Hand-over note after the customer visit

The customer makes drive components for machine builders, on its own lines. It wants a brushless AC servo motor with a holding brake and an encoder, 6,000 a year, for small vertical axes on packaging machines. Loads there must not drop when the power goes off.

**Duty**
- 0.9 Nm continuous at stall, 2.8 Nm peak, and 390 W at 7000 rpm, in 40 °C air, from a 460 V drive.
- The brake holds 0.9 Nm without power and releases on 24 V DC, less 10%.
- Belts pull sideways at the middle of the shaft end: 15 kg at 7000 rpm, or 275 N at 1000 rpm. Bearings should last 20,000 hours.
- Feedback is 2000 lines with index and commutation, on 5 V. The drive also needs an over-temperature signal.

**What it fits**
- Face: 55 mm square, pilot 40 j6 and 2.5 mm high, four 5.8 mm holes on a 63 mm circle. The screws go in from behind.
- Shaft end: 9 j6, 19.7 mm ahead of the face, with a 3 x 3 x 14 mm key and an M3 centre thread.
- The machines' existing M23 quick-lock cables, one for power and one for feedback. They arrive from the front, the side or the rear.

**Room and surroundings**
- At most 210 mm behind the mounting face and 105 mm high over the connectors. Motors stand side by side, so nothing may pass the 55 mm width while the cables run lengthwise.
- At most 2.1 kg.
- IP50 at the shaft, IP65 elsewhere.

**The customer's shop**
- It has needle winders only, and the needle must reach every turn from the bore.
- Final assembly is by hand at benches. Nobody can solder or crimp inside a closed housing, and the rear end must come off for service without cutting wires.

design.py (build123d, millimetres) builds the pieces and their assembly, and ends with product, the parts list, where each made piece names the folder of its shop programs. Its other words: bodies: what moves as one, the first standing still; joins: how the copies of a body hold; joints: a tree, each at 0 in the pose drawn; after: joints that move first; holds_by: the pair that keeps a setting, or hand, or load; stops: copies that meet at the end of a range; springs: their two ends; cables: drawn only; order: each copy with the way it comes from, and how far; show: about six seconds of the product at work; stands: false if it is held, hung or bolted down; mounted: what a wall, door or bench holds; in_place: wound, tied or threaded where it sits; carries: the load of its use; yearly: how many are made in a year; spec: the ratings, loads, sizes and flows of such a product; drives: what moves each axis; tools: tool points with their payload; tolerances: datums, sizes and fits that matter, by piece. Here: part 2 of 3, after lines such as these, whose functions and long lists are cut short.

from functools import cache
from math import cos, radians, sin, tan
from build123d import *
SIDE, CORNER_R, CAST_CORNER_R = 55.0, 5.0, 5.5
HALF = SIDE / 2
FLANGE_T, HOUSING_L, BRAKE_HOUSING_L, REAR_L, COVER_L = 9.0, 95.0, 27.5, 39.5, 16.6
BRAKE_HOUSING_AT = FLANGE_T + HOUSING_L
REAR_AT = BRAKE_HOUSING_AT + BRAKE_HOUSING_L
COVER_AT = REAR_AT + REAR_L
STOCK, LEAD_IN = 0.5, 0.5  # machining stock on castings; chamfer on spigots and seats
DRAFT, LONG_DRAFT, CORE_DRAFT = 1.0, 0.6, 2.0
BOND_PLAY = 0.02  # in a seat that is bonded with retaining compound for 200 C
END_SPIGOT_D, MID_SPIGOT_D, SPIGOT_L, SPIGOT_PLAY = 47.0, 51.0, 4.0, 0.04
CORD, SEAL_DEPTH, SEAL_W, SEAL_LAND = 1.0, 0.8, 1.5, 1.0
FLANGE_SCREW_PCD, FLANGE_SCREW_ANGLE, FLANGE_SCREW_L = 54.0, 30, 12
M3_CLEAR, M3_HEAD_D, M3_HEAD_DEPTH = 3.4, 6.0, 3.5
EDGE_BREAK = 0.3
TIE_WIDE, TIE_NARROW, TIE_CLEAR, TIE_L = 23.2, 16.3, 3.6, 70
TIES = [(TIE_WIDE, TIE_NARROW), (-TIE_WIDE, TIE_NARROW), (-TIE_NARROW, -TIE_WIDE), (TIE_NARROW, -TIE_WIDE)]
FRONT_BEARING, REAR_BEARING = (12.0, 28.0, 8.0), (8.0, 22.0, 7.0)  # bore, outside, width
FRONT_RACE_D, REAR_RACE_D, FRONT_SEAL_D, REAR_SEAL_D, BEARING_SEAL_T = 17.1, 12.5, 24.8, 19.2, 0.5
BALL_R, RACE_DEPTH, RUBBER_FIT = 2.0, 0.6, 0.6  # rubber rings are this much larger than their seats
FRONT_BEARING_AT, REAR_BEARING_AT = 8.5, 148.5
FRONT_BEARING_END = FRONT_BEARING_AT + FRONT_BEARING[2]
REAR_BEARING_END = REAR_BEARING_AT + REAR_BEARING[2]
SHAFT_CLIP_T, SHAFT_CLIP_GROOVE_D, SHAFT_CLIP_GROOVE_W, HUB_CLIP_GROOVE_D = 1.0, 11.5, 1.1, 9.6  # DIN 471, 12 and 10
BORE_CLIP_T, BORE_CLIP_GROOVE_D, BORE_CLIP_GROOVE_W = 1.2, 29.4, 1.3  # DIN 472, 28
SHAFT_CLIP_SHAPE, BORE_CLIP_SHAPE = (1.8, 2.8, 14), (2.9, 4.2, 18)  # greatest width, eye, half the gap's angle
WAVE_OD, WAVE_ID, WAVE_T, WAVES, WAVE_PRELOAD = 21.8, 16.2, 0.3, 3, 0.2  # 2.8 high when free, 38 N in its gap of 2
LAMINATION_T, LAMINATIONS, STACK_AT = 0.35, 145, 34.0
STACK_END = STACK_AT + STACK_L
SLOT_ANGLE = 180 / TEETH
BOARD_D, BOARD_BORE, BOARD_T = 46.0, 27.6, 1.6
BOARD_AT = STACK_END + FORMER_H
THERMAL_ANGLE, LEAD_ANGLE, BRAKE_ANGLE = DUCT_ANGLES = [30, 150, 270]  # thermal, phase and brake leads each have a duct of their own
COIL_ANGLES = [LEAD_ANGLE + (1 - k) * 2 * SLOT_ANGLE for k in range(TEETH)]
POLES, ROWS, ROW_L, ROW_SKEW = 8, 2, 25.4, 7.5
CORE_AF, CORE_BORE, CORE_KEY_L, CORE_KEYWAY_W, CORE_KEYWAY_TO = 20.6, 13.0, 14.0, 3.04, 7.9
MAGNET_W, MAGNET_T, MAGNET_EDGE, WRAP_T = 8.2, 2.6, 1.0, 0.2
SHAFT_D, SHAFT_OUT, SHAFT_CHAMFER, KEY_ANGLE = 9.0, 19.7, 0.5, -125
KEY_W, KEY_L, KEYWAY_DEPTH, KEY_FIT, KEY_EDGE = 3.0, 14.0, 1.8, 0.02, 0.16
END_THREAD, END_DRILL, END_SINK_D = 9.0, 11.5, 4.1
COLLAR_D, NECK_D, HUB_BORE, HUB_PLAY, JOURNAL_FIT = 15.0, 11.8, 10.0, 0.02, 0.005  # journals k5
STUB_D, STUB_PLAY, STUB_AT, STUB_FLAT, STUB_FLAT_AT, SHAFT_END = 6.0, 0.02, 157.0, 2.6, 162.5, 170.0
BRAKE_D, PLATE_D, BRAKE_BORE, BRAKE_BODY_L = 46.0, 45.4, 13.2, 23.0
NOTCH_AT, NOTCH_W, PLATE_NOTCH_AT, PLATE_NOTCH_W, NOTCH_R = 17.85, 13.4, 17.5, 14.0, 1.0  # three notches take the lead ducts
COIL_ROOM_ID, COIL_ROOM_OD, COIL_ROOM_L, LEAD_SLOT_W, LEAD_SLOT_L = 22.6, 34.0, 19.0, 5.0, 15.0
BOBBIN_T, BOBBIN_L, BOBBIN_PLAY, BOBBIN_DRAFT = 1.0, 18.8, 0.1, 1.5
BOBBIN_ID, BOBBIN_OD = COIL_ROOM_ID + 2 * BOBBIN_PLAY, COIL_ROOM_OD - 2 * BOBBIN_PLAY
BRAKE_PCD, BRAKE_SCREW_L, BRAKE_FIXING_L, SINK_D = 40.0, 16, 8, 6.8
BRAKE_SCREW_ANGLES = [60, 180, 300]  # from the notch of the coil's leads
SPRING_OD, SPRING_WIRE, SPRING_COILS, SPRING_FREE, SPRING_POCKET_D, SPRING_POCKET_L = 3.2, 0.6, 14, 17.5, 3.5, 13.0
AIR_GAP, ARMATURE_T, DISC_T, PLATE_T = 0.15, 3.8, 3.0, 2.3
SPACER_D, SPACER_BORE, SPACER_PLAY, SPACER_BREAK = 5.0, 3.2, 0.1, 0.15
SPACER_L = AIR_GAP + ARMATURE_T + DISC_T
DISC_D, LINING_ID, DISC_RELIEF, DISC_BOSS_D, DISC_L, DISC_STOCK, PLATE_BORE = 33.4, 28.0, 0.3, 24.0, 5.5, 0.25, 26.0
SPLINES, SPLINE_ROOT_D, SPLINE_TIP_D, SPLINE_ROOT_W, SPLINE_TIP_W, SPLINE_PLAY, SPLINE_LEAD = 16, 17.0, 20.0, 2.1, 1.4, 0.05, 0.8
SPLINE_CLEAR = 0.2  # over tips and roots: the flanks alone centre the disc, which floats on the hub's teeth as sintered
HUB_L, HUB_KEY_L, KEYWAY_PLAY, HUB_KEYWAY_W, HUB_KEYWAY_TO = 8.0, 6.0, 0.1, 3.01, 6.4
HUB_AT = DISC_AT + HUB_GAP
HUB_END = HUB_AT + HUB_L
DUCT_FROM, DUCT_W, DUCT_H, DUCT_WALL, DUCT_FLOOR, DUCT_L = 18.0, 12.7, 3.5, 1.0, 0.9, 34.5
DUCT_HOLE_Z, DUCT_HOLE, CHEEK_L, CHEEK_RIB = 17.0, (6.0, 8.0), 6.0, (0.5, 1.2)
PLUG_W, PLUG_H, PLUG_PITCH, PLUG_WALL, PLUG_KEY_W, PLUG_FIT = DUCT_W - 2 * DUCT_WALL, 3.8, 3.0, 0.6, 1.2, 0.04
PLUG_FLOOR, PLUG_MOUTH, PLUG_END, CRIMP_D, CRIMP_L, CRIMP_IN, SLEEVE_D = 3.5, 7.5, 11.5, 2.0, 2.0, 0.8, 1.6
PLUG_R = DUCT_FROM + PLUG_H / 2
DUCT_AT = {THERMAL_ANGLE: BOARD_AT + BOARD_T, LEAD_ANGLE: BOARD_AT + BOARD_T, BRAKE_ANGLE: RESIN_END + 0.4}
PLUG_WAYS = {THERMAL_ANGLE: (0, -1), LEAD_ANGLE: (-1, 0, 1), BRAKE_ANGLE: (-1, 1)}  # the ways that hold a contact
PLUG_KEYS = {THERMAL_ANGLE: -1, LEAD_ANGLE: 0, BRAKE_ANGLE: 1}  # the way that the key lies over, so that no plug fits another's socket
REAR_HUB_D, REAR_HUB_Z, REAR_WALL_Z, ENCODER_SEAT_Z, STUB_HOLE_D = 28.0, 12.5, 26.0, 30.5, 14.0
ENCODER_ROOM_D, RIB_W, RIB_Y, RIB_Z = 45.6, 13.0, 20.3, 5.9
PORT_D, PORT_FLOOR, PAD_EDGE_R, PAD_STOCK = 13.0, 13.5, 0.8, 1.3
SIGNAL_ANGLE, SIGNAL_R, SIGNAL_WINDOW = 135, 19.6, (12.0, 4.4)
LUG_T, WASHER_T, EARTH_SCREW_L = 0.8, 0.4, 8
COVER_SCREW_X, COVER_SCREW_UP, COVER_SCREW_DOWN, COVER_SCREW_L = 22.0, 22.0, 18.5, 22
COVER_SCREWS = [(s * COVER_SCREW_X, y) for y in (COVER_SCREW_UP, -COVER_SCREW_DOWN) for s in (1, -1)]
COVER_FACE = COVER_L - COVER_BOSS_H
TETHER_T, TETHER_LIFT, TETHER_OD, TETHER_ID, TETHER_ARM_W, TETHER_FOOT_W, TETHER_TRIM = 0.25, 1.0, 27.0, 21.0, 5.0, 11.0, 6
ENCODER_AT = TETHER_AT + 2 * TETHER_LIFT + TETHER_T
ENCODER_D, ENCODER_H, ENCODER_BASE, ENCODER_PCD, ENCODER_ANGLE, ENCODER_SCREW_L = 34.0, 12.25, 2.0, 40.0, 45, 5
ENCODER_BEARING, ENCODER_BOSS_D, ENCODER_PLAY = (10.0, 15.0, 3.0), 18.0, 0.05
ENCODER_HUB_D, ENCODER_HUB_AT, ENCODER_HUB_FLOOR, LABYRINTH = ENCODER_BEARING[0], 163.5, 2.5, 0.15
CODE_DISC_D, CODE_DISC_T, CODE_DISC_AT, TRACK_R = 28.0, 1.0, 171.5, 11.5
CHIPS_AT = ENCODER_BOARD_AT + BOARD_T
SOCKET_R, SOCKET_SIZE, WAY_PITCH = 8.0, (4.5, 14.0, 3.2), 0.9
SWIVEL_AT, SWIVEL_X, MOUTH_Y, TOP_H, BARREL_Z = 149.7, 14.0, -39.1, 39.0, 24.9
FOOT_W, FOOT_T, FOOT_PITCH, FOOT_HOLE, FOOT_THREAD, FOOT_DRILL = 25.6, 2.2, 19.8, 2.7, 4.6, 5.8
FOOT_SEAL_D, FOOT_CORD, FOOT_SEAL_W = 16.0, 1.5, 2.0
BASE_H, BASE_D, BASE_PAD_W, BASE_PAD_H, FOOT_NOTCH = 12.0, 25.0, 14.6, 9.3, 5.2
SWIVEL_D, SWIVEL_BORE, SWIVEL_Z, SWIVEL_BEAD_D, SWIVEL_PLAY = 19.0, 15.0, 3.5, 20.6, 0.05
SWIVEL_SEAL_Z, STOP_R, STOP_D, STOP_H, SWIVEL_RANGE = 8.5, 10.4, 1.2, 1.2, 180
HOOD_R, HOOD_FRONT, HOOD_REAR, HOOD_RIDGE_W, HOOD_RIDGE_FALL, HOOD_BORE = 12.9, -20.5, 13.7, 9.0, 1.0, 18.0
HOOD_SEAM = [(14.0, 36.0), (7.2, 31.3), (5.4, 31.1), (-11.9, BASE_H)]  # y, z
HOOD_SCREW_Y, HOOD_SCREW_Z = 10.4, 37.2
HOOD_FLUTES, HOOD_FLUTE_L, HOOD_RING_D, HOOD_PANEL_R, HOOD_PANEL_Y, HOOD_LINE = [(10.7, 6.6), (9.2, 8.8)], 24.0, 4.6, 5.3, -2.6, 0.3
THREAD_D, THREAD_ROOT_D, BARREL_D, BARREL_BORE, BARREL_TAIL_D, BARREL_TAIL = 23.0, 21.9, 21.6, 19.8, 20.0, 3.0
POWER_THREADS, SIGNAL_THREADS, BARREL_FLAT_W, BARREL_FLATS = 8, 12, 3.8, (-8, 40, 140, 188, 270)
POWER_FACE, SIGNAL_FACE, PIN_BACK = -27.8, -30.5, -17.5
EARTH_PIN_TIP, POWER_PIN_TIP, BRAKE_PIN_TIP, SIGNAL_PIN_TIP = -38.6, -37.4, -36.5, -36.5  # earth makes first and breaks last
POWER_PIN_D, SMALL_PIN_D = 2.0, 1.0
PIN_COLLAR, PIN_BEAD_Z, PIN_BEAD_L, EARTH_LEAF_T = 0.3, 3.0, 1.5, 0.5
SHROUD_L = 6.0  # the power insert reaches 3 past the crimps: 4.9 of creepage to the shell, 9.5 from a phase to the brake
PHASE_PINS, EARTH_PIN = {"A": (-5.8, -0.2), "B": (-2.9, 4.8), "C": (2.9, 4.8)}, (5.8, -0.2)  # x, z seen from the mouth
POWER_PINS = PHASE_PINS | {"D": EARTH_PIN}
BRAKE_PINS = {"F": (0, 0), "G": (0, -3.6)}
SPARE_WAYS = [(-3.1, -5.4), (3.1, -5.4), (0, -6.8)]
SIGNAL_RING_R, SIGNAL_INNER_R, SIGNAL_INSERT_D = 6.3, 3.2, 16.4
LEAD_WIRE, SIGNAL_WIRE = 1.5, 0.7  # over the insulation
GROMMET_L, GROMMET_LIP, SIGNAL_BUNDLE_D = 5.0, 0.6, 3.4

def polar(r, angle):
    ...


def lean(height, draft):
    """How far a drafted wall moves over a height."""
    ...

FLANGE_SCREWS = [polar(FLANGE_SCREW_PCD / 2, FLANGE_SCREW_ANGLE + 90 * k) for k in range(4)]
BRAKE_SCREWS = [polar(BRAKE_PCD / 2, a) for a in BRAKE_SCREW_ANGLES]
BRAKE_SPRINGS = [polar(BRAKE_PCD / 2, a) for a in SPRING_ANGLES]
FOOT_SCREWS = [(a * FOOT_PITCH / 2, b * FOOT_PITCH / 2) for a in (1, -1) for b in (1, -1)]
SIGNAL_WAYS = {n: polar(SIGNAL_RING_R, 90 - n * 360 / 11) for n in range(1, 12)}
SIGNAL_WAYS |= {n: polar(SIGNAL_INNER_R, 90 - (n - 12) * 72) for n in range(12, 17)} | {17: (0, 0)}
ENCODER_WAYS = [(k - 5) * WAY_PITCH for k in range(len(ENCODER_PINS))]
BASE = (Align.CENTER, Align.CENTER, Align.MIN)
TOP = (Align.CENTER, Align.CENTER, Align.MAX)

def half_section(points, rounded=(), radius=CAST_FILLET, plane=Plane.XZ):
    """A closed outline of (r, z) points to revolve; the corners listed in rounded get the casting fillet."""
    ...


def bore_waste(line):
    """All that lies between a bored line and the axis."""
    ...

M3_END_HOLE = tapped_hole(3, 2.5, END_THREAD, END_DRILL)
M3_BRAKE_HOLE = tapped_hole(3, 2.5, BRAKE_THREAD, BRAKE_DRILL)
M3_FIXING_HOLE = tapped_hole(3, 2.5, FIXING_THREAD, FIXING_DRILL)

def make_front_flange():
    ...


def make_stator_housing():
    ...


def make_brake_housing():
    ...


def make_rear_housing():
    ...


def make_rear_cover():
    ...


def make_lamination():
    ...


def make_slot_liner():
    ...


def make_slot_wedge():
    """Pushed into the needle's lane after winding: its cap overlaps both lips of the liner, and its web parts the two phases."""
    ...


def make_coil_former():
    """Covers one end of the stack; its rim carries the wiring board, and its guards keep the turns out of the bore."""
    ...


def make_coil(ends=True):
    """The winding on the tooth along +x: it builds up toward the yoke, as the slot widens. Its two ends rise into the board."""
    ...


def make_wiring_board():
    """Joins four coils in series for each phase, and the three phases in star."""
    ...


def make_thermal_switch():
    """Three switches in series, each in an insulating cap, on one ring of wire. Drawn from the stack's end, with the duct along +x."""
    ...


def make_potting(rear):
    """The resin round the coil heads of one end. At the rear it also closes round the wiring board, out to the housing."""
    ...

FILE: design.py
# ================================================================ Lead ducts, sockets and plugs, drawn on the +x side of the shaft

@cache
def make_lead_duct():
    """A channel that walls its leads off from the armature and the disc. Two ribbed cheeks hold the socket; a hole in the floor lets the brake coil's leads in."""
    with BuildPart() as duct:
        with BuildSketch(Plane.YZ.offset(DUCT_FROM)):
            with Locations(*[(s * (DUCT_W - DUCT_WALL) / 2, 0) for s in (1, -1)]):
                Rectangle(DUCT_WALL, DUCT_L + CHEEK_L, align=(Align.CENTER, Align.MIN))
            with Locations(*[(s * PLUG_W / 2, DUCT_L + PLUG_FLOOR / 2) for s in (1, -1)]):
                Rectangle(2 * CHEEK_RIB[0], CHEEK_RIB[1])
        extrude(amount=DUCT_H, taper=DRAFT)
        with BuildSketch(Plane.YZ.offset(DUCT_FROM)):
            Rectangle(DUCT_W - DUCT_WALL, DUCT_L, align=(Align.CENTER, Align.MIN))
            with Locations((0, DUCT_HOLE_Z)):
                RectangleRounded(*DUCT_HOLE, 2, mode=Mode.SUBTRACT)
        extrude(amount=DUCT_FLOOR)
        floor = duct.faces().filter_by(Axis.X).sort_by(Axis.X)[1]
        fillet([*floor.edges().sort_by(SortBy.LENGTH)[-2:], *floor.inner_wires()[0].edges()], DUCT_WALL / 3)
    return duct.part


def plug_ways(z):
    return [(0, way * PLUG_PITCH, z) for way in (-1, 0, 1)]


def make_socket(angle):
    """Drawn about its middle way, with its mouth toward +z."""
    with BuildPart() as socket:
        Box(PLUG_H, PLUG_W, PLUG_MOUTH, align=BASE)
        chamfer(socket.edges().group_by(Axis.Z)[-1], EDGE_BREAK)
        with Locations(*[(0, s * PLUG_W / 2, PLUG_FLOOR / 2) for s in (1, -1)]):
            Box(PLUG_H, 2 * CHEEK_RIB[0], CHEEK_RIB[1], mode=Mode.SUBTRACT)
        with Locations((0, 0, PLUG_FLOOR)):
            Box(PLUG_H - 2 * PLUG_WALL, PLUG_W - 2 * PLUG_WALL, PLUG_MOUTH, align=BASE, mode=Mode.SUBTRACT)
            with Locations((PLUG_H / 2, PLUG_KEYS[angle] * PLUG_PITCH)):
                Box(PLUG_H, PLUG_KEY_W, PLUG_MOUTH, align=BASE, mode=Mode.SUBTRACT)
        for d, z, length in ((LEAD_WIRE, 0, CRIMP_IN), (CRIMP_D, CRIMP_IN, CRIMP_L), (SMALL_PIN_D, 0, PLUG_FLOOR)):
            with Locations(*plug_ways(z)):
                Cylinder(d / 2, length, align=BASE, mode=Mode.SUBTRACT)
    return socket.part


def make_plug(angle):
    """Drawn as it sits in its socket."""
    with BuildPart() as plug:
        with Locations((0, 0, PLUG_FLOOR)):
            Box(PLUG_H - 2 * PLUG_WALL, PLUG_W - 2 * PLUG_WALL + PLUG_FIT, PLUG_MOUTH - PLUG_FLOOR, align=BASE)
            chamfer(plug.edges().group_by(Axis.Z)[0], EDGE_BREAK)
            with Locations((PLUG_H / 4, PLUG_KEYS[angle] * PLUG_PITCH)):
                Box(PLUG_H / 2, PLUG_KEY_W - 2 * PLUG_FIT, PLUG_MOUTH - PLUG_FLOOR, align=BASE)
        with Locations((0, 0, PLUG_MOUTH)):
            Box(PLUG_H, PLUG_W, PLUG_END - PLUG_MOUTH, align=BASE)
        with Locations(*plug_ways(0)):
            add(make_plug_contact(False), mode=Mode.SUBTRACT)
        for d, z, length in ((LEAD_WIRE, PLUG_END, CRIMP_IN), (SMALL_PIN_D, PLUG_MOUTH, PLUG_MOUTH)):
            with Locations(*plug_ways(z)):
                Cylinder(d / 2, length, align=TOP, mode=Mode.SUBTRACT)
    return plug.part


def make_socket_pin():
    with BuildPart() as pin:
        with Locations((0, 0, CRIMP_IN)):
            Cylinder(SMALL_PIN_D / 2, PLUG_MOUTH - 2 * CRIMP_IN, align=BASE)
            fillet(pin.edges().sort_by(Axis.Z)[-1], 0.4 * SMALL_PIN_D)
            Cylinder(CRIMP_D / 2, CRIMP_L, align=BASE)
    return pin.part


def make_plug_contact(bored=True):
    with BuildPart() as contact:
        with Locations((0, 0, PLUG_END - CRIMP_IN)):
            Cylinder(SLEEVE_D / 2, PLUG_END - CRIMP_IN - PLUG_FLOOR - PLUG_WALL, align=TOP)
            Cylinder(CRIMP_D / 2, CRIMP_L, align=TOP)
        if bored:
            Cylinder(SMALL_PIN_D / 2, PLUG_MOUTH, align=BASE, mode=Mode.SUBTRACT)
    return contact.part


# ================================================================ Rotor

SHAFT_STEPS = [(SHAFT_D, 0), (FRONT_BEARING[0] + JOURNAL_FIT, FRONT_BEARING_END), (COLLAR_D, STACK_AT),
               (CORE_BORE - BOND_PLAY, STACK_AT + ROWS * ROW_L + 1), (NECK_D, HUB_AT), (HUB_BORE - HUB_PLAY, REAR_BEARING_AT),
               (REAR_BEARING[0] + JOURNAL_FIT, STUB_AT), (STUB_D - STUB_PLAY, SHAFT_END)]  # diameter, station where it ends
CLIP_GROOVES = [(SHAFT_CLIP_GROOVE_D, FRONT_BEARING_AT - SHAFT_CLIP_GROOVE_W), (HUB_CLIP_GROOVE_D, HUB_END)]  # diameter, station
HUB_KEY_AT, CORE_KEY_AT = HUB_AT + HUB_L / 2, STACK_AT + ROW_L
KEYWAYS = [(CORE_BORE, CORE_KEY_AT, CORE_KEY_L + KEYWAY_PLAY), (HUB_BORE, HUB_KEY_AT, HUB_KEY_L + KEYWAY_PLAY)]  # seat, middle, length


def shaft_line(stock=None):
    """The shaft's line from tip to tail, with a lead-in wherever something is pushed on; stock is left on the diameters that it names."""
    line, start = [], -SHAFT_OUT
    for d, end in SHAFT_STEPS:
        more = stock.get(d, 0) if stock else 0
        r, c = d / 2 + more, (SHAFT_CHAMFER if d == SHAFT_D else EDGE_BREAK) + more
        line += [(r - c, start), (r, start + c), (r, end)] if end < STACK_AT else [(r, start), (r, end - c), (r - c, end)]
        start = end
    return line


def make_shaft():
    """Drawn with its keyways and the encoder's flat toward +x, and z = 0 at the shoulder that lies in the mounting face."""
    width = KEY_W - KEY_FIT
    with BuildPart() as shaft:
        revolve(half_section([(0, -SHAFT_OUT), *shaft_line(), (0, SHAFT_END)]), Axis.Z)
        for d, z in CLIP_GROOVES:
            with BuildSketch(Plane.XY.offset(z)):
                Circle(COLLAR_D / 2)
                Circle(d / 2, mode=Mode.SUBTRACT)
            extrude(amount=SHAFT_CLIP_GROOVE_W, mode=Mode.SUBTRACT)
        with Locations(Location((0, 0, -SHAFT_OUT), (180, 0, 0)), Location((0, 0, SHAFT_END))):
            add(M3_END_HOLE, mode=Mode.SUBTRACT)
            Cone(0, END_SINK_D / 2, END_SINK_D / 2 / tan(radians(30)), align=TOP, mode=Mode.SUBTRACT)
        with BuildSketch(Plane.YZ.offset(SHAFT_D / 2 - KEYWAY_DEPTH)):
            with Locations((0, -SHAFT_OUT)):
                SlotCenterToCenter(2 * KEY_L, width, rotation=90)
        extrude(amount=KEY_W, mode=Mode.SUBTRACT)
        for seat, z, length in KEYWAYS:
            with BuildSketch(Plane.YZ.offset(seat / 2 - KEYWAY_DEPTH)):
                with Locations((0, z)):
                    SlotOverall(length, width, rotation=90)
            extrude(amount=KEY_W, mode=Mode.SUBTRACT)
        with Locations((STUB_FLAT, 0, STUB_FLAT_AT)):
            Box(STUB_D, STUB_D, SHAFT_END - STUB_FLAT_AT, align=(Align.MIN, Align.CENTER, Align.MIN), mode=Mode.SUBTRACT)
    return shaft.part


def make_key():
    """DIN 6885 form B."""
    with BuildPart() as key:
        Box(KEY_W, KEY_W, KEY_L, align=(Align.MIN, Align.CENTER, Align.MIN))
        chamfer(key.edges().filter_by(Axis.Z), KEY_EDGE)
    return key.part


def make_round_key(length):
    """DIN 6885 form A."""
    with BuildPart() as key:
        with BuildSketch(Plane.YZ):
            SlotOverall(length, KEY_W, rotation=90)
        extrude(amount=KEY_W)
    return key.part


def core_section():
    """Its flats stand half the skew off the keyway: the second core goes on turned end for end."""
    with BuildSketch() as section:
        RegularPolygon(CORE_AF / 2, POLES, major_radius=False, rotation=180 / POLES - ROW_SKEW / 2)
    return section.sketch


def core_keyway():
    with BuildSketch() as keyway:
        RectangleRounded(CORE_KEYWAY_TO, CORE_KEYWAY_W, KEY_EDGE, align=(Align.MIN, Align.CENTER))
    return keyway.sketch


def make_rotor_core():
    with BuildPart() as core:
        extrude(core_section(), ROW_L)
        Hole(CORE_BORE / 2)
        chamfer(core.edges().filter_by(GeomType.CIRCLE), EDGE_BREAK)
        extrude(core_keyway(), ROW_L, mode=Mode.SUBTRACT)
    return core.part


def make_magnet():
    with BuildPart() as magnet:
        with BuildSketch():
            with BuildLine():
                Polyline((MAGNET_EDGE, MAGNET_W / 2), (0, MAGNET_W / 2), (0, -MAGNET_W / 2), (MAGNET_EDGE, -MAGNET_W / 2))
                ThreePointArc((MAGNET_EDGE, -MAGNET_W / 2), (MAGNET_T, 0), (MAGNET_EDGE, MAGNET_W / 2))
            make_face()
        extrude(amount=ROW_L)
    return magnet.part


def make_ring(outside, bore, length):
    with BuildPart() as ring:
        Cylinder(outside / 2, length, align=BASE)
        Hole(bore / 2)
    return ring.part


def make_magnet_wrap():
    over_magnets = CORE_AF + 2 * MAGNET_T
    return make_ring(over_magnets + 2 * WRAP_T, over_magnets, ROWS * ROW_L)


# ================================================================ Bearings, clips and seals

def make_inner_ring(bearing, race):
    with BuildPart() as ring:
        Cylinder(race / 2, bearing[2], align=BASE)
        Hole(bearing[0] / 2)
        chamfer(ring.edges().filter_by(GeomType.CIRCLE).sort_by(SortBy.RADIUS)[:2], EDGE_BREAK)
        with Locations((0, 0, bearing[2] / 2)):
            Torus(race / 2 + BALL_R - RACE_DEPTH, BALL_R + 0.02, mode=Mode.SUBTRACT)
    return ring.part


def make_outer_ring(bearing, race, seal):
    """seal is the diameter of the recesses for its seals. Ring, balls and cage are one solid"""
    with BuildPart() as ring:
        Cylinder(bearing[1] / 2, bearing[2], align=BASE)
        chamfer(ring.edges().filter_by(GeomType.CIRCLE), EDGE_BREAK)
        Hole(race / 2 + 0.05)
        with Locations((0, 0, bearing[2] / 2)):
            Torus(race / 2 + BALL_R - RACE_DEPTH, BALL_R)
        with Locations((0, 0, 0), (0, 0, bearing[2] - BEARING_SEAL_T)):
            Cylinder(seal / 2, BEARING_SEAL_T, align=BASE, mode=Mode.SUBTRACT)
    return ring.part


def make_bearing_seal(race, seal):
    return make_ring(seal + RUBBER_FIT, race + 0.1, BEARING_SEAL_T - 0.1)


def make_shaft_circlip(groove_d):
    """DIN 471: an eccentric ring, widest opposite its two eyes."""
    r, (back, eye, gap) = groove_d / 2, SHAFT_CLIP_SHAPE
    with BuildPart() as clip:
        with BuildSketch():
            with Locations((-back / 4, 0)):
                Circle(r + 0.75 * back)
            Circle(r, mode=Mode.SUBTRACT)
            Polygon((0, 0), polar(2 * r, -gap), polar(2 * r, gap), align=None, mode=Mode.SUBTRACT)
            with PolarLocations(r + eye / 2 + 0.05, 2, -gap, 2 * gap, endpoint=True):
                Circle(eye / 2)
                Circle(eye / 4, mode=Mode.SUBTRACT)
        extrude(amount=SHAFT_CLIP_T)
    return clip.part


def make_bore_circlip():
    """DIN 472: as the shaft's, with its eyes turned inward."""
    r, (back, eye, gap) = BORE_CLIP_GROOVE_D / 2, BORE_CLIP_SHAPE
    with BuildPart() as clip:
        with BuildSketch():
            Circle(r)
            with Locations((back / 4, 0)):
                Circle(r - 0.75 * back, mode=Mode.SUBTRACT)
            Polygon((0, 0), polar(2 * r, -gap), polar(2 * r, gap), align=None, mode=Mode.SUBTRACT)
            with PolarLocations(r - eye / 2 - 0.05, 2, -gap, 2 * gap, endpoint=True):
                Circle(eye / 2)
                Circle(eye / 4, mode=Mode.SUBTRACT)
        extrude(amount=BORE_CLIP_T)
    return clip.part


def make_wave_spring():
    """Drawn just taller than its gap, not at its free height"""
    gap = REAR_AT + REAR_WALL_Z - REAR_BEARING_END
    rise = (gap + WAVE_PRELOAD - WAVE_T) / 2
    with BuildPart() as spring:
        rims = [Edge.make_spline([(*polar(d / 2, a), (gap - WAVE_T) / 2 + rise * cos(radians(WAVES * a))) for a in range(0, 360, 10)],
                                 periodic=True) for d in (WAVE_ID, WAVE_OD)]
        add(Solid.extrude(Face.make_surface_from_curves(*rims), (0, 0, WAVE_T)))
    return spring.part


def make_o_ring(bore, cord=CORD):
    with BuildPart() as ring:
        Torus((bore + cord) / 2, cord / 2)
    return ring.part


# ================================================================ Brake, drawn with the notch of its own leads toward +x

def brake_outline():
    with BuildSketch() as outline:
        Circle(PLATE_D / 2)
        with PolarLocations(PLATE_NOTCH_AT, len(DUCT_ANGLES)):
            RectangleRounded(HALF, PLATE_NOTCH_W, NOTCH_R, align=(Align.MIN, Align.CENTER), mode=Mode.SUBTRACT)
    return outline.sketch


def make_magnet_body():
    with BuildPart() as body:
        Cylinder((BRAKE_D - SPIGOT_PLAY) / 2, BRAKE_BODY_L, align=BASE)
        Hole(BRAKE_BORE / 2)
        chamfer(body.edges().filter_by(GeomType.CIRCLE), EDGE_BREAK)
        with PolarLocations(NOTCH_AT, len(DUCT_ANGLES)):
            Box(HALF, NOTCH_W, BRAKE_BODY_L, align=(Align.MIN, Align.CENTER, Align.MIN), mode=Mode.SUBTRACT)
        with BuildSketch(Plane.XY.offset(BRAKE_BODY_L)):
            Circle(COIL_ROOM_OD / 2)
            Circle(COIL_ROOM_ID / 2, mode=Mode.SUBTRACT)
        extrude(amount=-COIL_ROOM_L, mode=Mode.SUBTRACT)
        with Locations((COIL_ROOM_OD / 2, 0, BRAKE_BODY_L)):
            Box(LEAD_SLOT_W, LEAD_SLOT_W, LEAD_SLOT_L, align=TOP, mode=Mode.SUBTRACT)
        with Locations(*[(x, y, BRAKE_BODY_L) for x, y in BRAKE_SPRINGS]):
            Cylinder(SPRING_POCKET_D / 2, SPRING_POCKET_L, align=TOP, mode=Mode.SUBTRACT)
        with Locations(*[(x, y, BRAKE_BODY_L) for x, y in BRAKE_SCREWS]):
            add(M3_BRAKE_HOLE, mode=Mode.SUBTRACT)
        with Locations(*BRAKE_SCREWS):
            add(M3_FIXING_HOLE, rotation=(180, 0, 0), mode=Mode.SUBTRACT)
    return body.part


def winding_room(outside):
    """The section between the bobbin's flanges, which taper toward their rims."""
    barrel = BOBBIN_ID / 2 + BOBBIN_T
    root, rim = (BOBBIN_T + lean(BOBBIN_OD / 2 - r, BOBBIN_DRAFT) for r in (barrel, outside))
    return half_section([(barrel, root), (outside, rim), (outside, BOBBIN_L - rim), (barrel, BOBBIN_L - root)], [0, 3], BOBBIN_T / 2)


def make_brake_bobbin():
    mouth = BOBBIN_ID / 2 + lean(BOBBIN_L / 2, LONG_DRAFT)
    with BuildPart() as bobbin:
        Cylinder(BOBBIN_OD / 2, BOBBIN_L, align=BASE)
        revolve(bore_waste([(mouth, 0), (BOBBIN_ID / 2, BOBBIN_L / 2), (mouth, BOBBIN_L)]), Axis.Z, mode=Mode.SUBTRACT)
        revolve(winding_room(BOBBIN_OD / 2 + 1), Axis.Z, mode=Mode.SUBTRACT)
    return bobbin.part


def make_brake_coil():
    with BuildPart() as coil:
        revolve(winding_room(BOBBIN_OD / 2 - 0.1), Axis.Z)
    return coil.part


def make_brake_spring():
    return make_ring(SPRING_OD, SPRING_OD - 2 * SPRING_WIRE, SPRING_POCKET_L + AIR_GAP)


def armature_outline():
    """Three notches ride on the spacers, which take the braking torque."""
    with BuildSketch() as outline:
        add(brake_outline())
        with PolarLocations(BRAKE_PCD / 2 + SPACER_D / 2, len(BRAKE_SCREWS), BRAKE_SCREW_ANGLES[0]):
            SlotCenterToCenter(SPACER_D, SPACER_D + SPACER_PLAY, mode=Mode.SUBTRACT)
    return outline.sketch


def make_armature():
    with BuildPart() as armature:
        extrude(armature_outline(), ARMATURE_T)
        Hole(BRAKE_BORE / 2)
    return armature.part


def make_counter_plate():
    with BuildPart() as plate:
        extrude(brake_outline(), PLATE_T)
        Hole(PLATE_BORE / 2)
        with Locations(*BRAKE_SCREWS):
            Hole(M3_CLEAR / 2)
    return plate.part


def make_brake_spacer():
    with BuildPart() as spacer:
        Cylinder(SPACER_D / 2, SPACER_L, align=BASE)
        chamfer(spacer.edges().filter_by(GeomType.CIRCLE), SPACER_BREAK)
        Hole(SPACER_BORE / 2)
    return spacer.part

def spline_points(play=0.0, clear=0.0):
    """The corners of the hub's teeth, grown by play on each flank and by clear over tips and roots."""
    wider = play - clear * (SPLINE_ROOT_W - SPLINE_TIP_W) / (SPLINE_TIP_D - SPLINE_ROOT_D)
    side = [(SPLINE_ROOT_D / 2 + clear, SPLINE_ROOT_W / 2 + wider), (SPLINE_TIP_D / 2 + clear, SPLINE_TIP_W / 2 + wider)]
    tooth = [*[(x, -y) for x, y in side], *side[::-1]]
    return [tuple(Vector(x, y).rotate(Axis.Z, k * 360 / SPLINES))[:2] for k in range(SPLINES) for x, y in tooth]


def spline_section(play=0.0, clear=0.0):
    with BuildSketch() as section:
        Polygon(*spline_points(play, clear), align=None)
    return section.sketch


def pressed_friction_disc():
    """Only its outer ring rubs, and carries stock on both faces. The boss ends in a cone that leads the hub's teeth in."""
    rim, ring, boss, bore = DISC_D / 2, LINING_ID / 2, DISC_BOSS_D / 2, SPLINE_ROOT_D / 2 - DISC_STOCK
    front, back, slope = -DISC_STOCK, DISC_T + DISC_STOCK, DISC_STOCK + DISC_RELIEF
    with BuildPart() as blank:
        revolve(half_section([(bore + lean(DISC_L, DRAFT), DISC_RELIEF), (ring - slope, DISC_RELIEF), (ring, front),
                              (rim - lean(back - front, LONG_DRAFT), front), (rim, back), (ring, back), (ring - slope, DISC_T - DISC_RELIEF),
                              (boss, DISC_T - DISC_RELIEF), (boss - lean(DISC_L - DISC_T, CORE_DRAFT), DISC_L),
                              (SPLINE_TIP_D / 2 + LEAD_IN, DISC_L), (bore, DISC_L - SPLINE_LEAD)]), Axis.Z)
    return blank.part


def make_friction_disc():
    with BuildPart() as disc:
        add(pressed_friction_disc())
        for z, way in ((0, -1), (DISC_T, 1)):
            with BuildSketch(Plane.XY.offset(z)):
                Circle(DISC_D)
                Circle(PLATE_BORE / 2, mode=Mode.SUBTRACT)
            extrude(amount=way, mode=Mode.SUBTRACT)
        extrude(spline_section(SPLINE_PLAY, SPLINE_CLEAR), DISC_L, mode=Mode.SUBTRACT)
    return disc.part


def pressed_brake_hub():
    """The punch forms a cone on the front ends of the teeth, which centres the disc and turns it into mesh."""
    root, tip = SPLINE_ROOT_D / 2, SPLINE_TIP_D / 2
    with BuildPart() as compact:
        extrude(spline_section(), HUB_L)
        revolve(half_section([(root - 0.2, 0), (tip + 1, 0), (tip + 1, SPLINE_LEAD), (tip - 0.2, SPLINE_LEAD)]), Axis.Z, mode=Mode.SUBTRACT)
    return compact.part


def make_brake_hub():
    bore = HUB_BORE / 2
    with BuildPart() as hub:
        add(pressed_brake_hub())
        revolve(bore_waste([(bore + EDGE_BREAK, 0), (bore, EDGE_BREAK), (bore, HUB_L - EDGE_BREAK), (bore + EDGE_BREAK, HUB_L)]), Axis.Z, mode=Mode.SUBTRACT)
        Box(HUB_KEYWAY_TO, HUB_KEYWAY_W, HUB_L, align=(Align.MIN, Align.CENTER, Align.MIN), mode=Mode.SUBTRACT)  # DIN 6885
    return hub.part


# ================================================================ Encoder, drawn with its cable side toward +x

def make_encoder_tether():
    """A ring of spring steel with two cranked feet along x; the carrier is riveted to it halfway between them."""
    ring, foot = TETHER_OD / 2, ENCODER_D / 2
    crank = [(ring - 1, TETHER_LIFT), (ring + 1, TETHER_LIFT), (foot - 0.5, 0), (foot + 1, 0)]
    with BuildPart() as tether:
        with BuildSketch(Plane.XY.offset(TETHER_LIFT)):
            Circle(ring)
            Circle(TETHER_ID / 2, mode=Mode.SUBTRACT)
        extrude(amount=TETHER_T)
        for s in (1, -1):
            extrude(half_section([(s * x, z) for x, z in (*crank, *[(x, z + TETHER_T) for x, z in crank[::-1]])]), TETHER_ARM_W / 2, both=True)
        with BuildSketch():
            with PolarLocations(foot, 2):
                RectangleRounded(HALF, TETHER_FOOT_W, 1, align=(Align.MIN, Align.CENTER))
            Circle(ENCODER_ROOM_D / 2 - 0.4, mode=Mode.INTERSECT)
            for middle in (0, 180):
                with BuildLine(mode=Mode.PRIVATE):
                    arc = CenterArc((0, 0), ENCODER_PCD / 2, middle - TETHER_TRIM, 2 * TETHER_TRIM)
                SlotArc(arc, FOOT_HOLE, mode=Mode.SUBTRACT)
        extrude(amount=TETHER_T)
    return tether.part


def make_encoder_carrier():
    """A cup that the board closes."""
    with BuildPart() as carrier:
        Cylinder(ENCODER_D / 2, ENCODER_H, align=BASE)
        with Locations((0, 0, ENCODER_BASE)):
            Cylinder(CODE_DISC_D / 2 + 1, ENCODER_H, align=BASE, mode=Mode.SUBTRACT)
        Cylinder(ENCODER_BOSS_D / 2, 2 * ENCODER_BEARING[2], align=BASE)
        Hole(ENCODER_BEARING[1] / 2)
        with PolarLocations((TETHER_OD + TETHER_ID) / 4, 2):
            Cylinder((TETHER_OD - TETHER_ID) / 4, TETHER_LIFT, align=TOP)
    return carrier.part


def make_encoder_bearing():
    """Its rings, balls and shields are one solid"""
    bore, outside, width = ENCODER_BEARING
    return make_ring(outside, bore + 2 * ENCODER_PLAY, width)


def make_encoder_lamp():
    with BuildPart() as lamp:
        Cylinder(2.4, 4.2, align=BASE)
        fillet(lamp.edges().sort_by(Axis.Z)[-1], 1.8)
    return lamp.part


def make_encoder_hub():
    """Its socket has a flat toward +x, which sets the index and the commutation tracks to the rotor's keyways."""
    socket, first = SHAFT_END - ENCODER_HUB_AT, ENCODER_AT - ENCODER_HUB_AT - ENCODER_PLAY
    collar = first + 2 * (ENCODER_BEARING[2] + ENCODER_PLAY)
    with BuildPart() as hub:
        Cylinder(ENCODER_HUB_D / 2, CHIPS_AT - ENCODER_HUB_AT, align=BASE)
        Cylinder(ENCODER_HUB_D / 2 + 0.8, first, align=BASE)
        with Locations((0, 0, collar)):
            Cylinder(ENCODER_HUB_D / 2 + 2, CODE_DISC_AT - ENCODER_HUB_AT - collar, align=BASE)
        with BuildSketch():
            Circle(STUB_D / 2)
            with Locations((STUB_FLAT + STUB_PLAY, 0)):
                Rectangle(STUB_D, STUB_D, align=(Align.MIN, Align.CENTER), mode=Mode.SUBTRACT)
        extrude(amount=socket, mode=Mode.SUBTRACT)
        Cone(STUB_D / 2 + LEAD_IN, STUB_FLAT - 0.1, 1, align=BASE, mode=Mode.SUBTRACT)
        Hole(M3_CLEAR / 2)
        with Locations((0, 0, socket + ENCODER_HUB_FLOOR)):
            Cylinder(M3_HEAD_D / 2, ENCODER_H, align=BASE, mode=Mode.SUBTRACT)
    return hub.part


def make_code_disc():
    return make_ring(CODE_DISC_D, ENCODER_HUB_D, CODE_DISC_T)


def make_encoder_board():
    return make_ring(ENCODER_D, ENCODER_HUB_D + 2 * LABYRINTH, BOARD_T)


def make_chip(length, width, height):
    with BuildPart() as chip:
        Box(length, width, height, align=BASE)
        chamfer(chip.edges().group_by(Axis.Z)[-1], 0.25)
    return chip.part


def make_encoder_socket():
    deep, wide, high = SOCKET_SIZE
    with BuildPart() as socket:
        Box(deep, wide, high, align=BASE)
        with Locations((0.8, 0, high / 2)):
            Box(deep, wide - 1.6, high - 1.2, mode=Mode.SUBTRACT)
            Box(deep, 2, high, align=BASE, mode=Mode.SUBTRACT)
    return socket.part


def make_encoder_plug():
    """Keyed by the rib on its back."""
    deep, wide, high = SOCKET_SIZE
    with BuildPart() as plug:
        with Locations((0.8, 0, high / 2)):
            Box(deep, wide - 1.6 + PLUG_FIT, high - 1.2)
            Box(deep, 2, high / 2, align=BASE)
    return plug.part


def make_window_grommet():
    """Seals the encoder's room from the brake's dust. It is slit from one end to take the wires."""
    length, width = SIGNAL_WINDOW
    with BuildPart() as grommet:
        for more, height in ((0, REAR_WALL_Z - ENCODER_SEAT_Z), (RUBBER_FIT, GROMMET_LIP)):
            with BuildSketch():
                SlotOverall(length + RUBBER_FIT / 2 + more, width + RUBBER_FIT / 2 + more, rotation=90)
            extrude(amount=height)
        chamfer(grommet.edges().group_by(Axis.Z)[0], LEAD_IN)
        with Locations(*[(0, y) for y in ENCODER_WAYS]):
            Hole(SIGNAL_WIRE / 2)
    return grommet.part


def make_earth_washer():
    """DIN 6798 A for M3, pressed flat."""
    with BuildPart() as washer:
        Cylinder(3, WASHER_T, align=BASE)
        Hole(3.2 / 2)
        with PolarLocations(3, 9):
            Box(1.4, 0.4, WASHER_T, align=BASE, mode=Mode.SUBTRACT)
    return washer.part


def make_earth_lug():
    with BuildPart() as lug:
        Cylinder(2.8, LUG_T, align=BASE)
        Box(3, 5, LUG_T, align=(Align.CENTER, Align.MIN, Align.MIN))
        with BuildSketch(Plane.XZ.offset(-4)):
            with Locations((0, 1.5)):
                Circle(1.5)
        extrude(amount=-4)
        Hole(3.2 / 2)
    return lug.part


# ================================================================ Receptacles

def make_receptacle_base():
    bore = SWIVEL_D / 2 + SWIVEL_PLAY
    with BuildPart() as base:
        with BuildSketch():
            RectangleRounded(FOOT_W, FOOT_W, 1.5)
        extrude(amount=FOOT_T)
        for plane in (Plane.XZ, Plane.YZ):
            with BuildSketch(plane) as pad:
                Rectangle(BASE_PAD_W, BASE_PAD_H, align=(Align.CENTER, Align.MIN))
                fillet(pad.vertices().group_by(Axis.Y)[-1], 1.2)
            extrude(amount=FOOT_W / 2, both=True)
        Cylinder(BASE_D / 2, BASE_H, align=BASE)
        with Locations(*[(x, y, FOOT_T) for x, y in FOOT_SCREWS]):
            Cylinder(FOOT_NOTCH / 2, BASE_H, align=BASE, mode=Mode.SUBTRACT)
            Hole(FOOT_HOLE / 2)
        revolve(bore_waste([(PORT_D / 2, 0), (PORT_D / 2, SWIVEL_Z), (SWIVEL_BEAD_D / 2 + SWIVEL_PLAY, SWIVEL_Z),
                            (SWIVEL_BEAD_D / 2 + SWIVEL_PLAY, SWIVEL_Z + 2 + SWIVEL_PLAY), (bore, SWIVEL_Z + 2 + SWIVEL_PLAY), (bore, BASE_H)]),
                Axis.Z, mode=Mode.SUBTRACT)
        with BuildSketch():
            Circle(FOOT_SEAL_D / 2 + FOOT_SEAL_W)
            Circle(FOOT_SEAL_D / 2, mode=Mode.SUBTRACT)
        extrude(amount=0.8 * FOOT_CORD, mode=Mode.SUBTRACT)
        # The neck's pin runs in this half ring, which ends the swivel
        with BuildSketch(Plane.XY.offset(BASE_H)):
            with BuildLine(mode=Mode.PRIVATE):
                arc = CenterArc((0, 0), STOP_R, 90, -SWIVEL_RANGE)
            SlotArc(arc, STOP_D + SWIVEL_PLAY)
        extrude(amount=-STOP_H - SWIVEL_PLAY, mode=Mode.SUBTRACT)
    return base.part


def make_grommet(leads, bundle_d=0.0):
    """Each lead has a hole of its own; the encoder's wires share the middle one."""
    with BuildPart() as grommet:
        Cylinder((PORT_D + RUBBER_FIT) / 2, GROMMET_L, align=TOP)
        chamfer(grommet.edges().filter_by(GeomType.CIRCLE), LEAD_IN)
        with Locations(*[(-x, z) for x, z in leads]):
            Hole(LEAD_WIRE / 2)
        if bundle_d:
            Hole(bundle_d / 2)
    return grommet.part


def below_seam():
    """The side view of all that belongs to the neck; the hood lies above it."""
    return half_section([*HOOD_SEAM, (HOOD_SEAM[-1][0] - 2, BASE_H), (HOOD_SEAM[-1][0] - 2, 0), (HOOD_SEAM[0][0], 0)], plane=Plane.YZ)


@cache
def elbow_passage():
    with BuildPart() as passage:
        Cylinder(SWIVEL_BORE / 2, BARREL_Z + 6.5, align=BASE)
        with BuildSketch(Plane.XZ.offset(-3)):
            with Locations((0, BARREL_Z)):
                Circle(HOOD_BORE / 2)
        extrude(amount=3 - HOOD_FRONT)
    return passage.part


def make_receptacle_neck():
    r = SWIVEL_D / 2
    with BuildPart() as neck:
        with BuildSketch(Plane.XY.offset(BASE_H)):
            Ellipse(HOOD_R - 0.8, HOOD_REAR - 0.2)
        extrude(amount=TOP_H - BASE_H)
        with Locations((0, 0, BASE_H)):
            Cone(HOOD_R - 0.1, HOOD_R - 1, 13, align=BASE)
        extrude(below_seam(), HALF, both=True, mode=Mode.INTERSECT)
        groove = [(r, SWIVEL_SEAL_Z - SEAL_W / 2), (r - SEAL_DEPTH + SWIVEL_PLAY, SWIVEL_SEAL_Z - SEAL_W / 2),
                  (r - SEAL_DEPTH + SWIVEL_PLAY, SWIVEL_SEAL_Z + SEAL_W / 2), (r, SWIVEL_SEAL_Z + SEAL_W / 2)]
        revolve(bore_waste([(SWIVEL_BEAD_D / 2, SWIVEL_Z), (SWIVEL_BEAD_D / 2, SWIVEL_Z + 2), (r, SWIVEL_Z + 2), *groove, (r, BASE_H)]), Axis.Z)
        with Locations((0, STOP_R, BASE_H)):
            Cylinder(STOP_D / 2, STOP_H, align=TOP)
        add(elbow_passage(), mode=Mode.SUBTRACT)
        with Locations((0, HOOD_SCREW_Y, HOOD_SCREW_Z)):
            Cylinder(1, 8.5, align=TOP, mode=Mode.SUBTRACT)
    return neck.part


def make_receptacle_hood():
    with BuildPart() as hood:
        with BuildSketch(Plane.XZ.offset(-HOOD_FRONT)):
            with Locations((0, BARREL_Z)):
                Circle(HOOD_R)
                # The ridge, and the stepped shoulders that run along both sides of it
                for width, height, foot in ((HOOD_RIDGE_W, TOP_H - BARREL_Z, 38), (15.0, 11.3, 22)):
                    Polygon(polar(HOOD_R - 0.05, foot), (width / 2, height), (-width / 2, height), polar(HOOD_R - 0.05, 180 - foot), align=None)
        extrude(amount=HOOD_FRONT - HOOD_REAR)
        with BuildSketch():
            Circle(HOOD_REAR)
            Rectangle(2 * HOOD_REAR + 1, -HOOD_FRONT, align=(Align.CENTER, Align.MAX))
        extrude(amount=TOP_H, mode=Mode.INTERSECT)
        extrude(below_seam(), HALF, both=True, mode=Mode.SUBTRACT)
        extrude(half_section([(HOOD_REAR, TOP_H), (HOOD_FRONT, TOP_H), (HOOD_FRONT, TOP_H - HOOD_RIDGE_FALL)], plane=Plane.YZ),
                HALF, both=True, mode=Mode.SUBTRACT)
        # Two side flats, and the arrow that the plug's own lines up with
        for side in (1, -1):
            with Locations((side * (HOOD_R + 0.5), -10.3, BARREL_Z)):
                Box(2, 6.4, 10, mode=Mode.SUBTRACT)
        with BuildSketch(Plane.XY.offset(TOP_H - HOOD_RIDGE_FALL - 0.2)):
            with Locations((0, HOOD_FRONT + 4)):
                RegularPolygon(2.4, 3, rotation=-90)
        extrude(amount=2, mode=Mode.SUBTRACT)
        # Two flutes along each shoulder, and the ring and panel line over the swivel axis
        with Locations(*[(s * x, HOOD_FRONT + 2, BARREL_Z + z) for x, z in HOOD_FLUTES for s in (1, -1)]):
            Box(2 * HOOD_LINE, HOOD_FLUTE_L, 2 * HOOD_LINE, align=(Align.CENTER, Align.MIN, Align.CENTER), mode=Mode.SUBTRACT)
        with BuildSketch(Plane.XY.offset(TOP_H - HOOD_RIDGE_FALL / 2 - HOOD_LINE / 2)):
            for more, mode in ((0, Mode.ADD), (-HOOD_LINE, Mode.SUBTRACT)):
                Circle(HOOD_PANEL_R + more, mode=mode)
            with Locations((0, HOOD_PANEL_Y)):
                Rectangle(3 * HOOD_PANEL_R, HOOD_PANEL_R, align=(Align.CENTER, Align.MAX), mode=Mode.SUBTRACT)
                Rectangle(2 * HOOD_PANEL_R, HOOD_LINE)
            for more, mode in ((0, Mode.ADD), (-HOOD_LINE, Mode.SUBTRACT)):
                Circle(HOOD_RING_D / 2 + more, mode=mode)
        extrude(amount=2, mode=Mode.SUBTRACT)
        add(elbow_passage(), mode=Mode.SUBTRACT)
        with Locations(Location((0, HOOD_FRONT, BARREL_Z), (-90, 0, 0))):
            Cylinder(BARREL_TAIL_D / 2, BARREL_TAIL, align=BASE, mode=Mode.SUBTRACT)
        with Locations((0, HOOD_SCREW_Y, HOOD_SCREW_Z)):
            Cylinder(2.2, 3, align=BASE, mode=Mode.SUBTRACT)
            Cylinder(1.1, 6, align=TOP, mode=Mode.SUBTRACT)
    return hood.part


# Barrels, inserts and pins are drawn along z, from the hood's front face toward the mouth

def make_barrel(threads):
    """The M23 x 1 thread is broken by lengthwise flats, which the quick-lock plug slides along."""
    length, first = HOOD_FRONT - MOUTH_Y, 5.0
    crests = [p for k in range(threads) for p in ((THREAD_ROOT_D / 2, first + k), (THREAD_D / 2, first + k + 0.4), (THREAD_D / 2, first + k + 0.6))]
    with BuildPart() as barrel:
        revolve(half_section([(HOOD_BORE / 2, -BARREL_TAIL), (BARREL_TAIL_D / 2, -BARREL_TAIL), (BARREL_TAIL_D / 2, 0),
                              (HOOD_R - 0.2, 0), (HOOD_R - 0.2, 0.4), (THREAD_D / 2 - 0.3, 2.0), (THREAD_D / 2 - 0.3, 2.6),
                              (THREAD_D / 2 + 0.3, 2.6), (THREAD_D / 2 + 0.3, 3.5), (BARREL_D / 2, 3.5), (BARREL_D / 2, first), *crests,
                              (BARREL_D / 2, first + threads), (BARREL_D / 2, length - 0.3), (BARREL_D / 2 - 0.3, length),
                              (BARREL_BORE / 2, length), (BARREL_BORE / 2, 2), (HOOD_BORE / 2, 2)]), Axis.Z)
        with BuildSketch(Plane.XY.offset(first - 0.5)):
            with Locations(*[Rot(0, 0, a) * Pos(BARREL_D / 2 + 0.02, 0) for a in BARREL_FLATS]):
                Rectangle(2, BARREL_FLAT_W, align=(Align.MIN, Align.CENTER))
        extrude(amount=length, mode=Mode.SUBTRACT)
    return barrel.part


def pin_way(d):
    """The room of a pin in its insert: a well for its crimp, and a chamber that its bead latches in."""
    with BuildPart() as way:
        Cylinder(d / 2, HOOD_FRONT - MOUTH_Y, align=BASE)
        Cylinder(d / 2 + PIN_COLLAR, SHROUD_L, align=TOP)
        with Locations((0, 0, PIN_BEAD_Z)):
            Cylinder(d / 2 + PIN_COLLAR, PIN_BEAD_L, align=BASE)
    return way.part


def make_power_insert():
    face, mouth = HOOD_FRONT - POWER_FACE, HOOD_FRONT - MOUTH_Y - 0.3
    with BuildPart() as insert:
        revolve(half_section([(0, -SHROUD_L), (HOOD_BORE / 2, -SHROUD_L), (HOOD_BORE / 2, 2), (BARREL_BORE / 2, 2), (BARREL_BORE / 2, mouth),
                              (BARREL_BORE / 2 - 1.1, mouth), (BARREL_BORE / 2 - 1.1, face), (0, face)]), Axis.Z)
        with BuildSketch(Plane.XY.offset(face)):
            with PolarLocations(BARREL_BORE / 2 - 1.2, 3, 90):
                Rectangle(1.2, 2.2)
        extrude(amount=mouth - face - 0.5)
        with BuildSketch(Plane.XY.offset(face)):
            with Locations(*POWER_PINS.values()):
                Circle(2.2)
            with Locations(*BRAKE_PINS.values(), *SPARE_WAYS):
                Circle(1.3)
        extrude(amount=1.2)
        for d, ways in ((POWER_PIN_D, POWER_PINS.values()), (SMALL_PIN_D, [*BRAKE_PINS.values(), *SPARE_WAYS])):
            with Locations(*ways):
                add(pin_way(d), mode=Mode.SUBTRACT)
        with Locations(EARTH_PIN):
            Box(HOOD_BORE / 2, EARTH_LEAF_T, SHROUD_L, align=(Align.MIN, Align.CENTER, Align.MAX), mode=Mode.SUBTRACT)
    return insert.part


def make_signal_insert():
    face = HOOD_FRONT - SIGNAL_FACE
    with BuildPart() as insert:
        revolve(half_section([(0, 0), (HOOD_BORE / 2, 0), (HOOD_BORE / 2, 2), (BARREL_BORE / 2, 2), (BARREL_BORE / 2, face - 1.5),
                              (SIGNAL_INSERT_D / 2, face - 1.5), (SIGNAL_INSERT_D / 2, face + 1), (SIGNAL_RING_R + 0.7, face + 1),
                              (SIGNAL_RING_R + 0.7, face), (0, face)]), Axis.Z)
        # The rim is scalloped round the outer ways
        with Locations(*[(*SIGNAL_WAYS[n], face) for n in range(1, 12)]):
            Cylinder(1.4, 1, align=BASE, mode=Mode.SUBTRACT)
        with Locations(*SIGNAL_WAYS.values()):
            add(pin_way(SMALL_PIN_D), mode=Mode.SUBTRACT)
    return insert.part


def make_signal_seal():
    return make_ring(BARREL_BORE + RUBBER_FIT, SIGNAL_INSERT_D, 2)


def make_pin(d, tip):
    with BuildPart() as pin:
        with Locations((0, 0, HOOD_FRONT - PIN_BACK)):
            Cylinder(d / 2, PIN_BACK - tip, align=BASE)
        fillet(pin.edges().sort_by(Axis.Z)[-1], 0.4 * d)
        Cylinder(d / 2 + PIN_COLLAR, PIN_BACK - HOOD_FRONT, align=TOP)
        with Locations((0, 0, PIN_BEAD_Z)):
            Cylinder(d / 2 + PIN_COLLAR, PIN_BEAD_L, align=BASE)
    return pin.part


def make_earth_pin():
    """A leaf on its crimp presses on the barrel, and earths the shell."""
    with BuildPart() as pin:
        add(make_pin(POWER_PIN_D, EARTH_PIN_TIP))
        Box(HOOD_BORE / 2 - EARTH_PIN[0] + 0.02, EARTH_LEAF_T, BARREL_TAIL - 1, align=(Align.MIN, Align.CENTER, Align.MAX))
    return pin.part


# ================================================================ Screws, with the head's bearing face on z = 0

def make_screw(d, length, head, key=0.0, socket=0.0):
    """head is the head's outline from the shank outward; key is the size of its hexagon socket, else it has a cross recess."""
    top = head[-1][1]
    with BuildPart() as screw:
        revolve(half_section([(0, -length), (0.38 * d, -length), (d / 2, 0.12 * d - length), *head, (0, top)]), Axis.Z)
        with BuildSketch(Plane.XY.offset(top)):
            if key:
                RegularPolygon(key / 2, 6, major_radius=False)
            else:
                Rectangle(0.95 * d, 0.22 * d)
                Rectangle(0.22 * d, 0.95 * d)
        extrude(amount=-socket, mode=Mode.SUBTRACT)
    return screw.part


def make_cap_screw(d, length):
    """ISO 4762."""
    r, key = {2.5: (2.25, 2.0), 3: (2.75, 2.5)}[d]
    return make_screw(d, length, [(d / 2, 0), (r, 0), (r, 0.9 * d), (r - 0.1 * d, d)], key, 0.55 * d)


def make_button_screw(d, length):
    """ISO 7380."""
    r, high, key = {2.5: (2.35, 1.4, 1.5), 3: (2.85, 1.65, 2.0)}[d]
    return make_screw(d, length, [(d / 2, 0), (r, 0), (r, 0.2 * high), (0.9 * r, 0.45 * high), (0.7 * r, 0.78 * high), (0.45 * r, high)], key, 0.65 * high)


def make_pan_screw(d, length):
    """ISO 7045."""
    r, high = {2: (2.0, 1.6), 3: (2.8, 2.4)}[d]
    return make_screw(d, length, [(d / 2, 0), (r, 0), (r, 0.55 * high), (0.86 * r, 0.82 * high), (0.57 * r, high)], socket=0.6 * high)


def make_sunk_screw(length):
    """ISO 10642 M3, with its head's top on z = 0."""
    return make_screw(3, length, [(1.5, -1.86), (3.36, 0)], 2.0, 1.3)


# ================================================================ Places

MOTOR = Plane((0, 0, HALF), x_dir=(-1, 0, 0), z_dir=(0, 1, 0)).location
FLIP = Rot(180, 0, 0)
POWER, FEEDBACK = (Pos(s * SWIVEL_X, SWIVEL_AT, SIDE) for s in (-1, 1))
BARREL = Pos(0, HOOD_FRONT, BARREL_Z) * Rot(90, 0, 0)
SEAL_Z = SEAL_LAND + SEAL_W / 2


def station(z, xy=(0, 0), turn=0):
    """A place at a station: xy lies in the frame that is turned about the shaft."""
    return MOTOR * Rot(0, 0, turn) * Pos(*xy, z)


def spot(z, xy=(0, 0), turn=0):
    return tuple(station(z, xy, turn).position)


def socket_place(angle, way=0):
    return station(DUCT_AT[angle] + DUCT_L, (PLUG_R, way * PLUG_PITCH), angle)


if __name__ == "__main__":
    lamination, liner, former, coil = make_lamination(), make_slot_liner(), make_coil_former(), make_coil(True)
    core, magnet, spring, spacer, bearing_seal = make_rotor_core(), make_magnet(), make_brake_spring(), make_brake_spacer(), make_bearing_seal(FRONT_RACE_D, FRONT_SEAL_D)
    wedge, rear_seal, encoder_bearing = make_slot_wedge(), make_bearing_seal(REAR_RACE_D, REAR_SEAL_D), make_encoder_bearing()
    duct, socket_pin, plug_contact = make_lead_duct(), make_socket_pin(), make_plug_contact()
    end_seal, mid_seal = make_o_ring(END_SPIGOT_D - 2 * CORD), make_o_ring(MID_SPIGOT_D - 2 * CORD)
    foot_seal, swivel_seal = make_o_ring(FOOT_SEAL_D, FOOT_CORD), make_o_ring(SWIVEL_D - 1.5)
    base, neck, hood = make_receptacle_base(), make_receptacle_neck(), make_receptacle_hood()
    power_pin, brake_pin, signal_pin = make_pin(POWER_PIN_D, POWER_PIN_TIP), make_pin(SMALL_PIN_D, BRAKE_PIN_TIP), make_pin(SMALL_PIN_D, SIGNAL_PIN_TIP)
    flange_screw, tie_screw, encoder_screw = make_cap_screw(3, FLANGE_SCREW_L), make_cap_screw(3, TIE_L), make_cap_screw(2.5, ENCODER_SCREW_L)
    cover_screw, hood_screw, brake_fixing = make_pan_screw(3, COVER_SCREW_L), make_pan_screw(2, 8), make_sunk_screw(BRAKE_FIXING_L)
    brake_screw, foot_screw, line_driver = make_button_screw(3, BRAKE_SCREW_L), make_button_screw(2.5, 6), make_chip(9.9, 3.9, 1.6)
    stack_ends = [station(STACK_AT, turn=LEAD_ANGLE) * FLIP, station(STACK_END, turn=LEAD_ANGLE)]
    rows = [station(STACK_AT + k * ROW_L, turn=KEY_ANGLE + (k - 0.5) * ROW_SKEW) for k in range(ROWS)]

    assembly = Compound(children=[
        station(0) * make_front_flange(),  # Front flange-1
        station(FLANGE_T) * make_stator_housing(),  # Stator housing-1
        station(BRAKE_HOUSING_AT) * make_brake_housing(),  # Brake housing-1
        station(REAR_AT) * make_rear_housing(),  # Rear housing-1
        station(COVER_AT) * make_rear_cover(),  # Rear cover-1
        *[station(z) * end_seal for z in (FLANGE_T + SEAL_Z, COVER_AT - SEAL_Z)],  # End seal
        *[station(z - SEAL_Z) * mid_seal for z in (BRAKE_HOUSING_AT, REAR_AT)],  # Joint seal
        *[station(M3_HEAD_DEPTH, xy) * FLIP * flange_screw for xy in FLANGE_SCREWS],  # Flange screw
        *[station(COVER_AT - M3_HEAD_DEPTH, xy) * tie_screw for xy in TIES],  # Tie screw
        *[station(COVER_AT + COVER_FACE, xy) * cover_screw for xy in COVER_SCREWS],  # Cover screw

        *[station(STACK_AT + k * LAMINATION_T, turn=LEAD_ANGLE) * lamination for k in range(LAMINATIONS)],  # Lamination
        *[station(STACK_AT, turn=a + SLOT_ANGLE) * liner for a in COIL_ANGLES],  # Slot liner
        *[station(STACK_AT, turn=a + SLOT_ANGLE) * wedge for a in COIL_ANGLES],  # Slot wedge
        *[end * former for end in stack_ends],  # Coil former
        *[station(STACK_AT, turn=a) * coil for a in COIL_ANGLES],  # Coil
        stack_ends[0] * make_potting(False),  # Front potting-1
        stack_ends[1] * make_potting(True),  # Rear potting-1
        station(BOARD_AT) * make_wiring_board(),  # Wiring board-1
        station(STACK_END, turn=THERMAL_ANGLE) * make_thermal_switch(),  # Thermal switch-1
        *[station(DUCT_AT[a], turn=a) * duct for a in DUCT_ANGLES],  # Lead duct
        socket_place(THERMAL_ANGLE) * make_socket(THERMAL_ANGLE),  # Thermal socket-1
        socket_place(LEAD_ANGLE) * make_socket(LEAD_ANGLE),  # Phase socket-1
        socket_place(BRAKE_ANGLE) * make_socket(BRAKE_ANGLE),  # Brake socket-1
        socket_place(THERMAL_ANGLE) * make_plug(THERMAL_ANGLE),  # Thermal plug-1
        socket_place(LEAD_ANGLE) * make_plug(LEAD_ANGLE),  # Phase plug-1
        socket_place(BRAKE_ANGLE) * make_plug(BRAKE_ANGLE),  # Brake plug-1
        *[socket_place(a, way) * socket_pin for a in DUCT_ANGLES for way in PLUG_WAYS[a]],  # Socket pin
        *[socket_place(a, way) * plug_contact for a in DUCT_ANGLES for way in PLUG_WAYS[a]],  # Plug contact

        station(0, turn=KEY_ANGLE) * make_shaft(),  # Shaft-1
        station(-SHAFT_OUT, (SHAFT_D / 2 - KEYWAY_DEPTH, 0), KEY_ANGLE) * make_key(),  # Key-1
        station(CORE_KEY_AT, (CORE_BORE / 2 - KEYWAY_DEPTH, 0), KEY_ANGLE) * make_round_key(CORE_KEY_L),  # Core key-1
        *[place * core for place in (station(STACK_AT, turn=KEY_ANGLE), station(STACK_AT + ROWS * ROW_L, turn=KEY_ANGLE) * FLIP)],  # Rotor core
        *[row * Rot(0, 0, k * 360 / POLES) * Pos(CORE_AF / 2, 0, 0) * magnet for row in rows for k in range(POLES)],  # Magnet
        station(STACK_AT) * make_magnet_wrap(),  # Magnet wrap-1
        station(FRONT_BEARING_AT) * make_inner_ring(FRONT_BEARING, FRONT_RACE_D),  # Front bearing inner ring-1
        station(FRONT_BEARING_AT) * make_outer_ring(FRONT_BEARING, FRONT_RACE_D, FRONT_SEAL_D),  # Front bearing outer ring-1

        *[place * bearing_seal for place in (station(FRONT_BEARING_AT + BEARING_SEAL_T) * FLIP, station(FRONT_BEARING_END - BEARING_SEAL_T))],  # Bearing seal
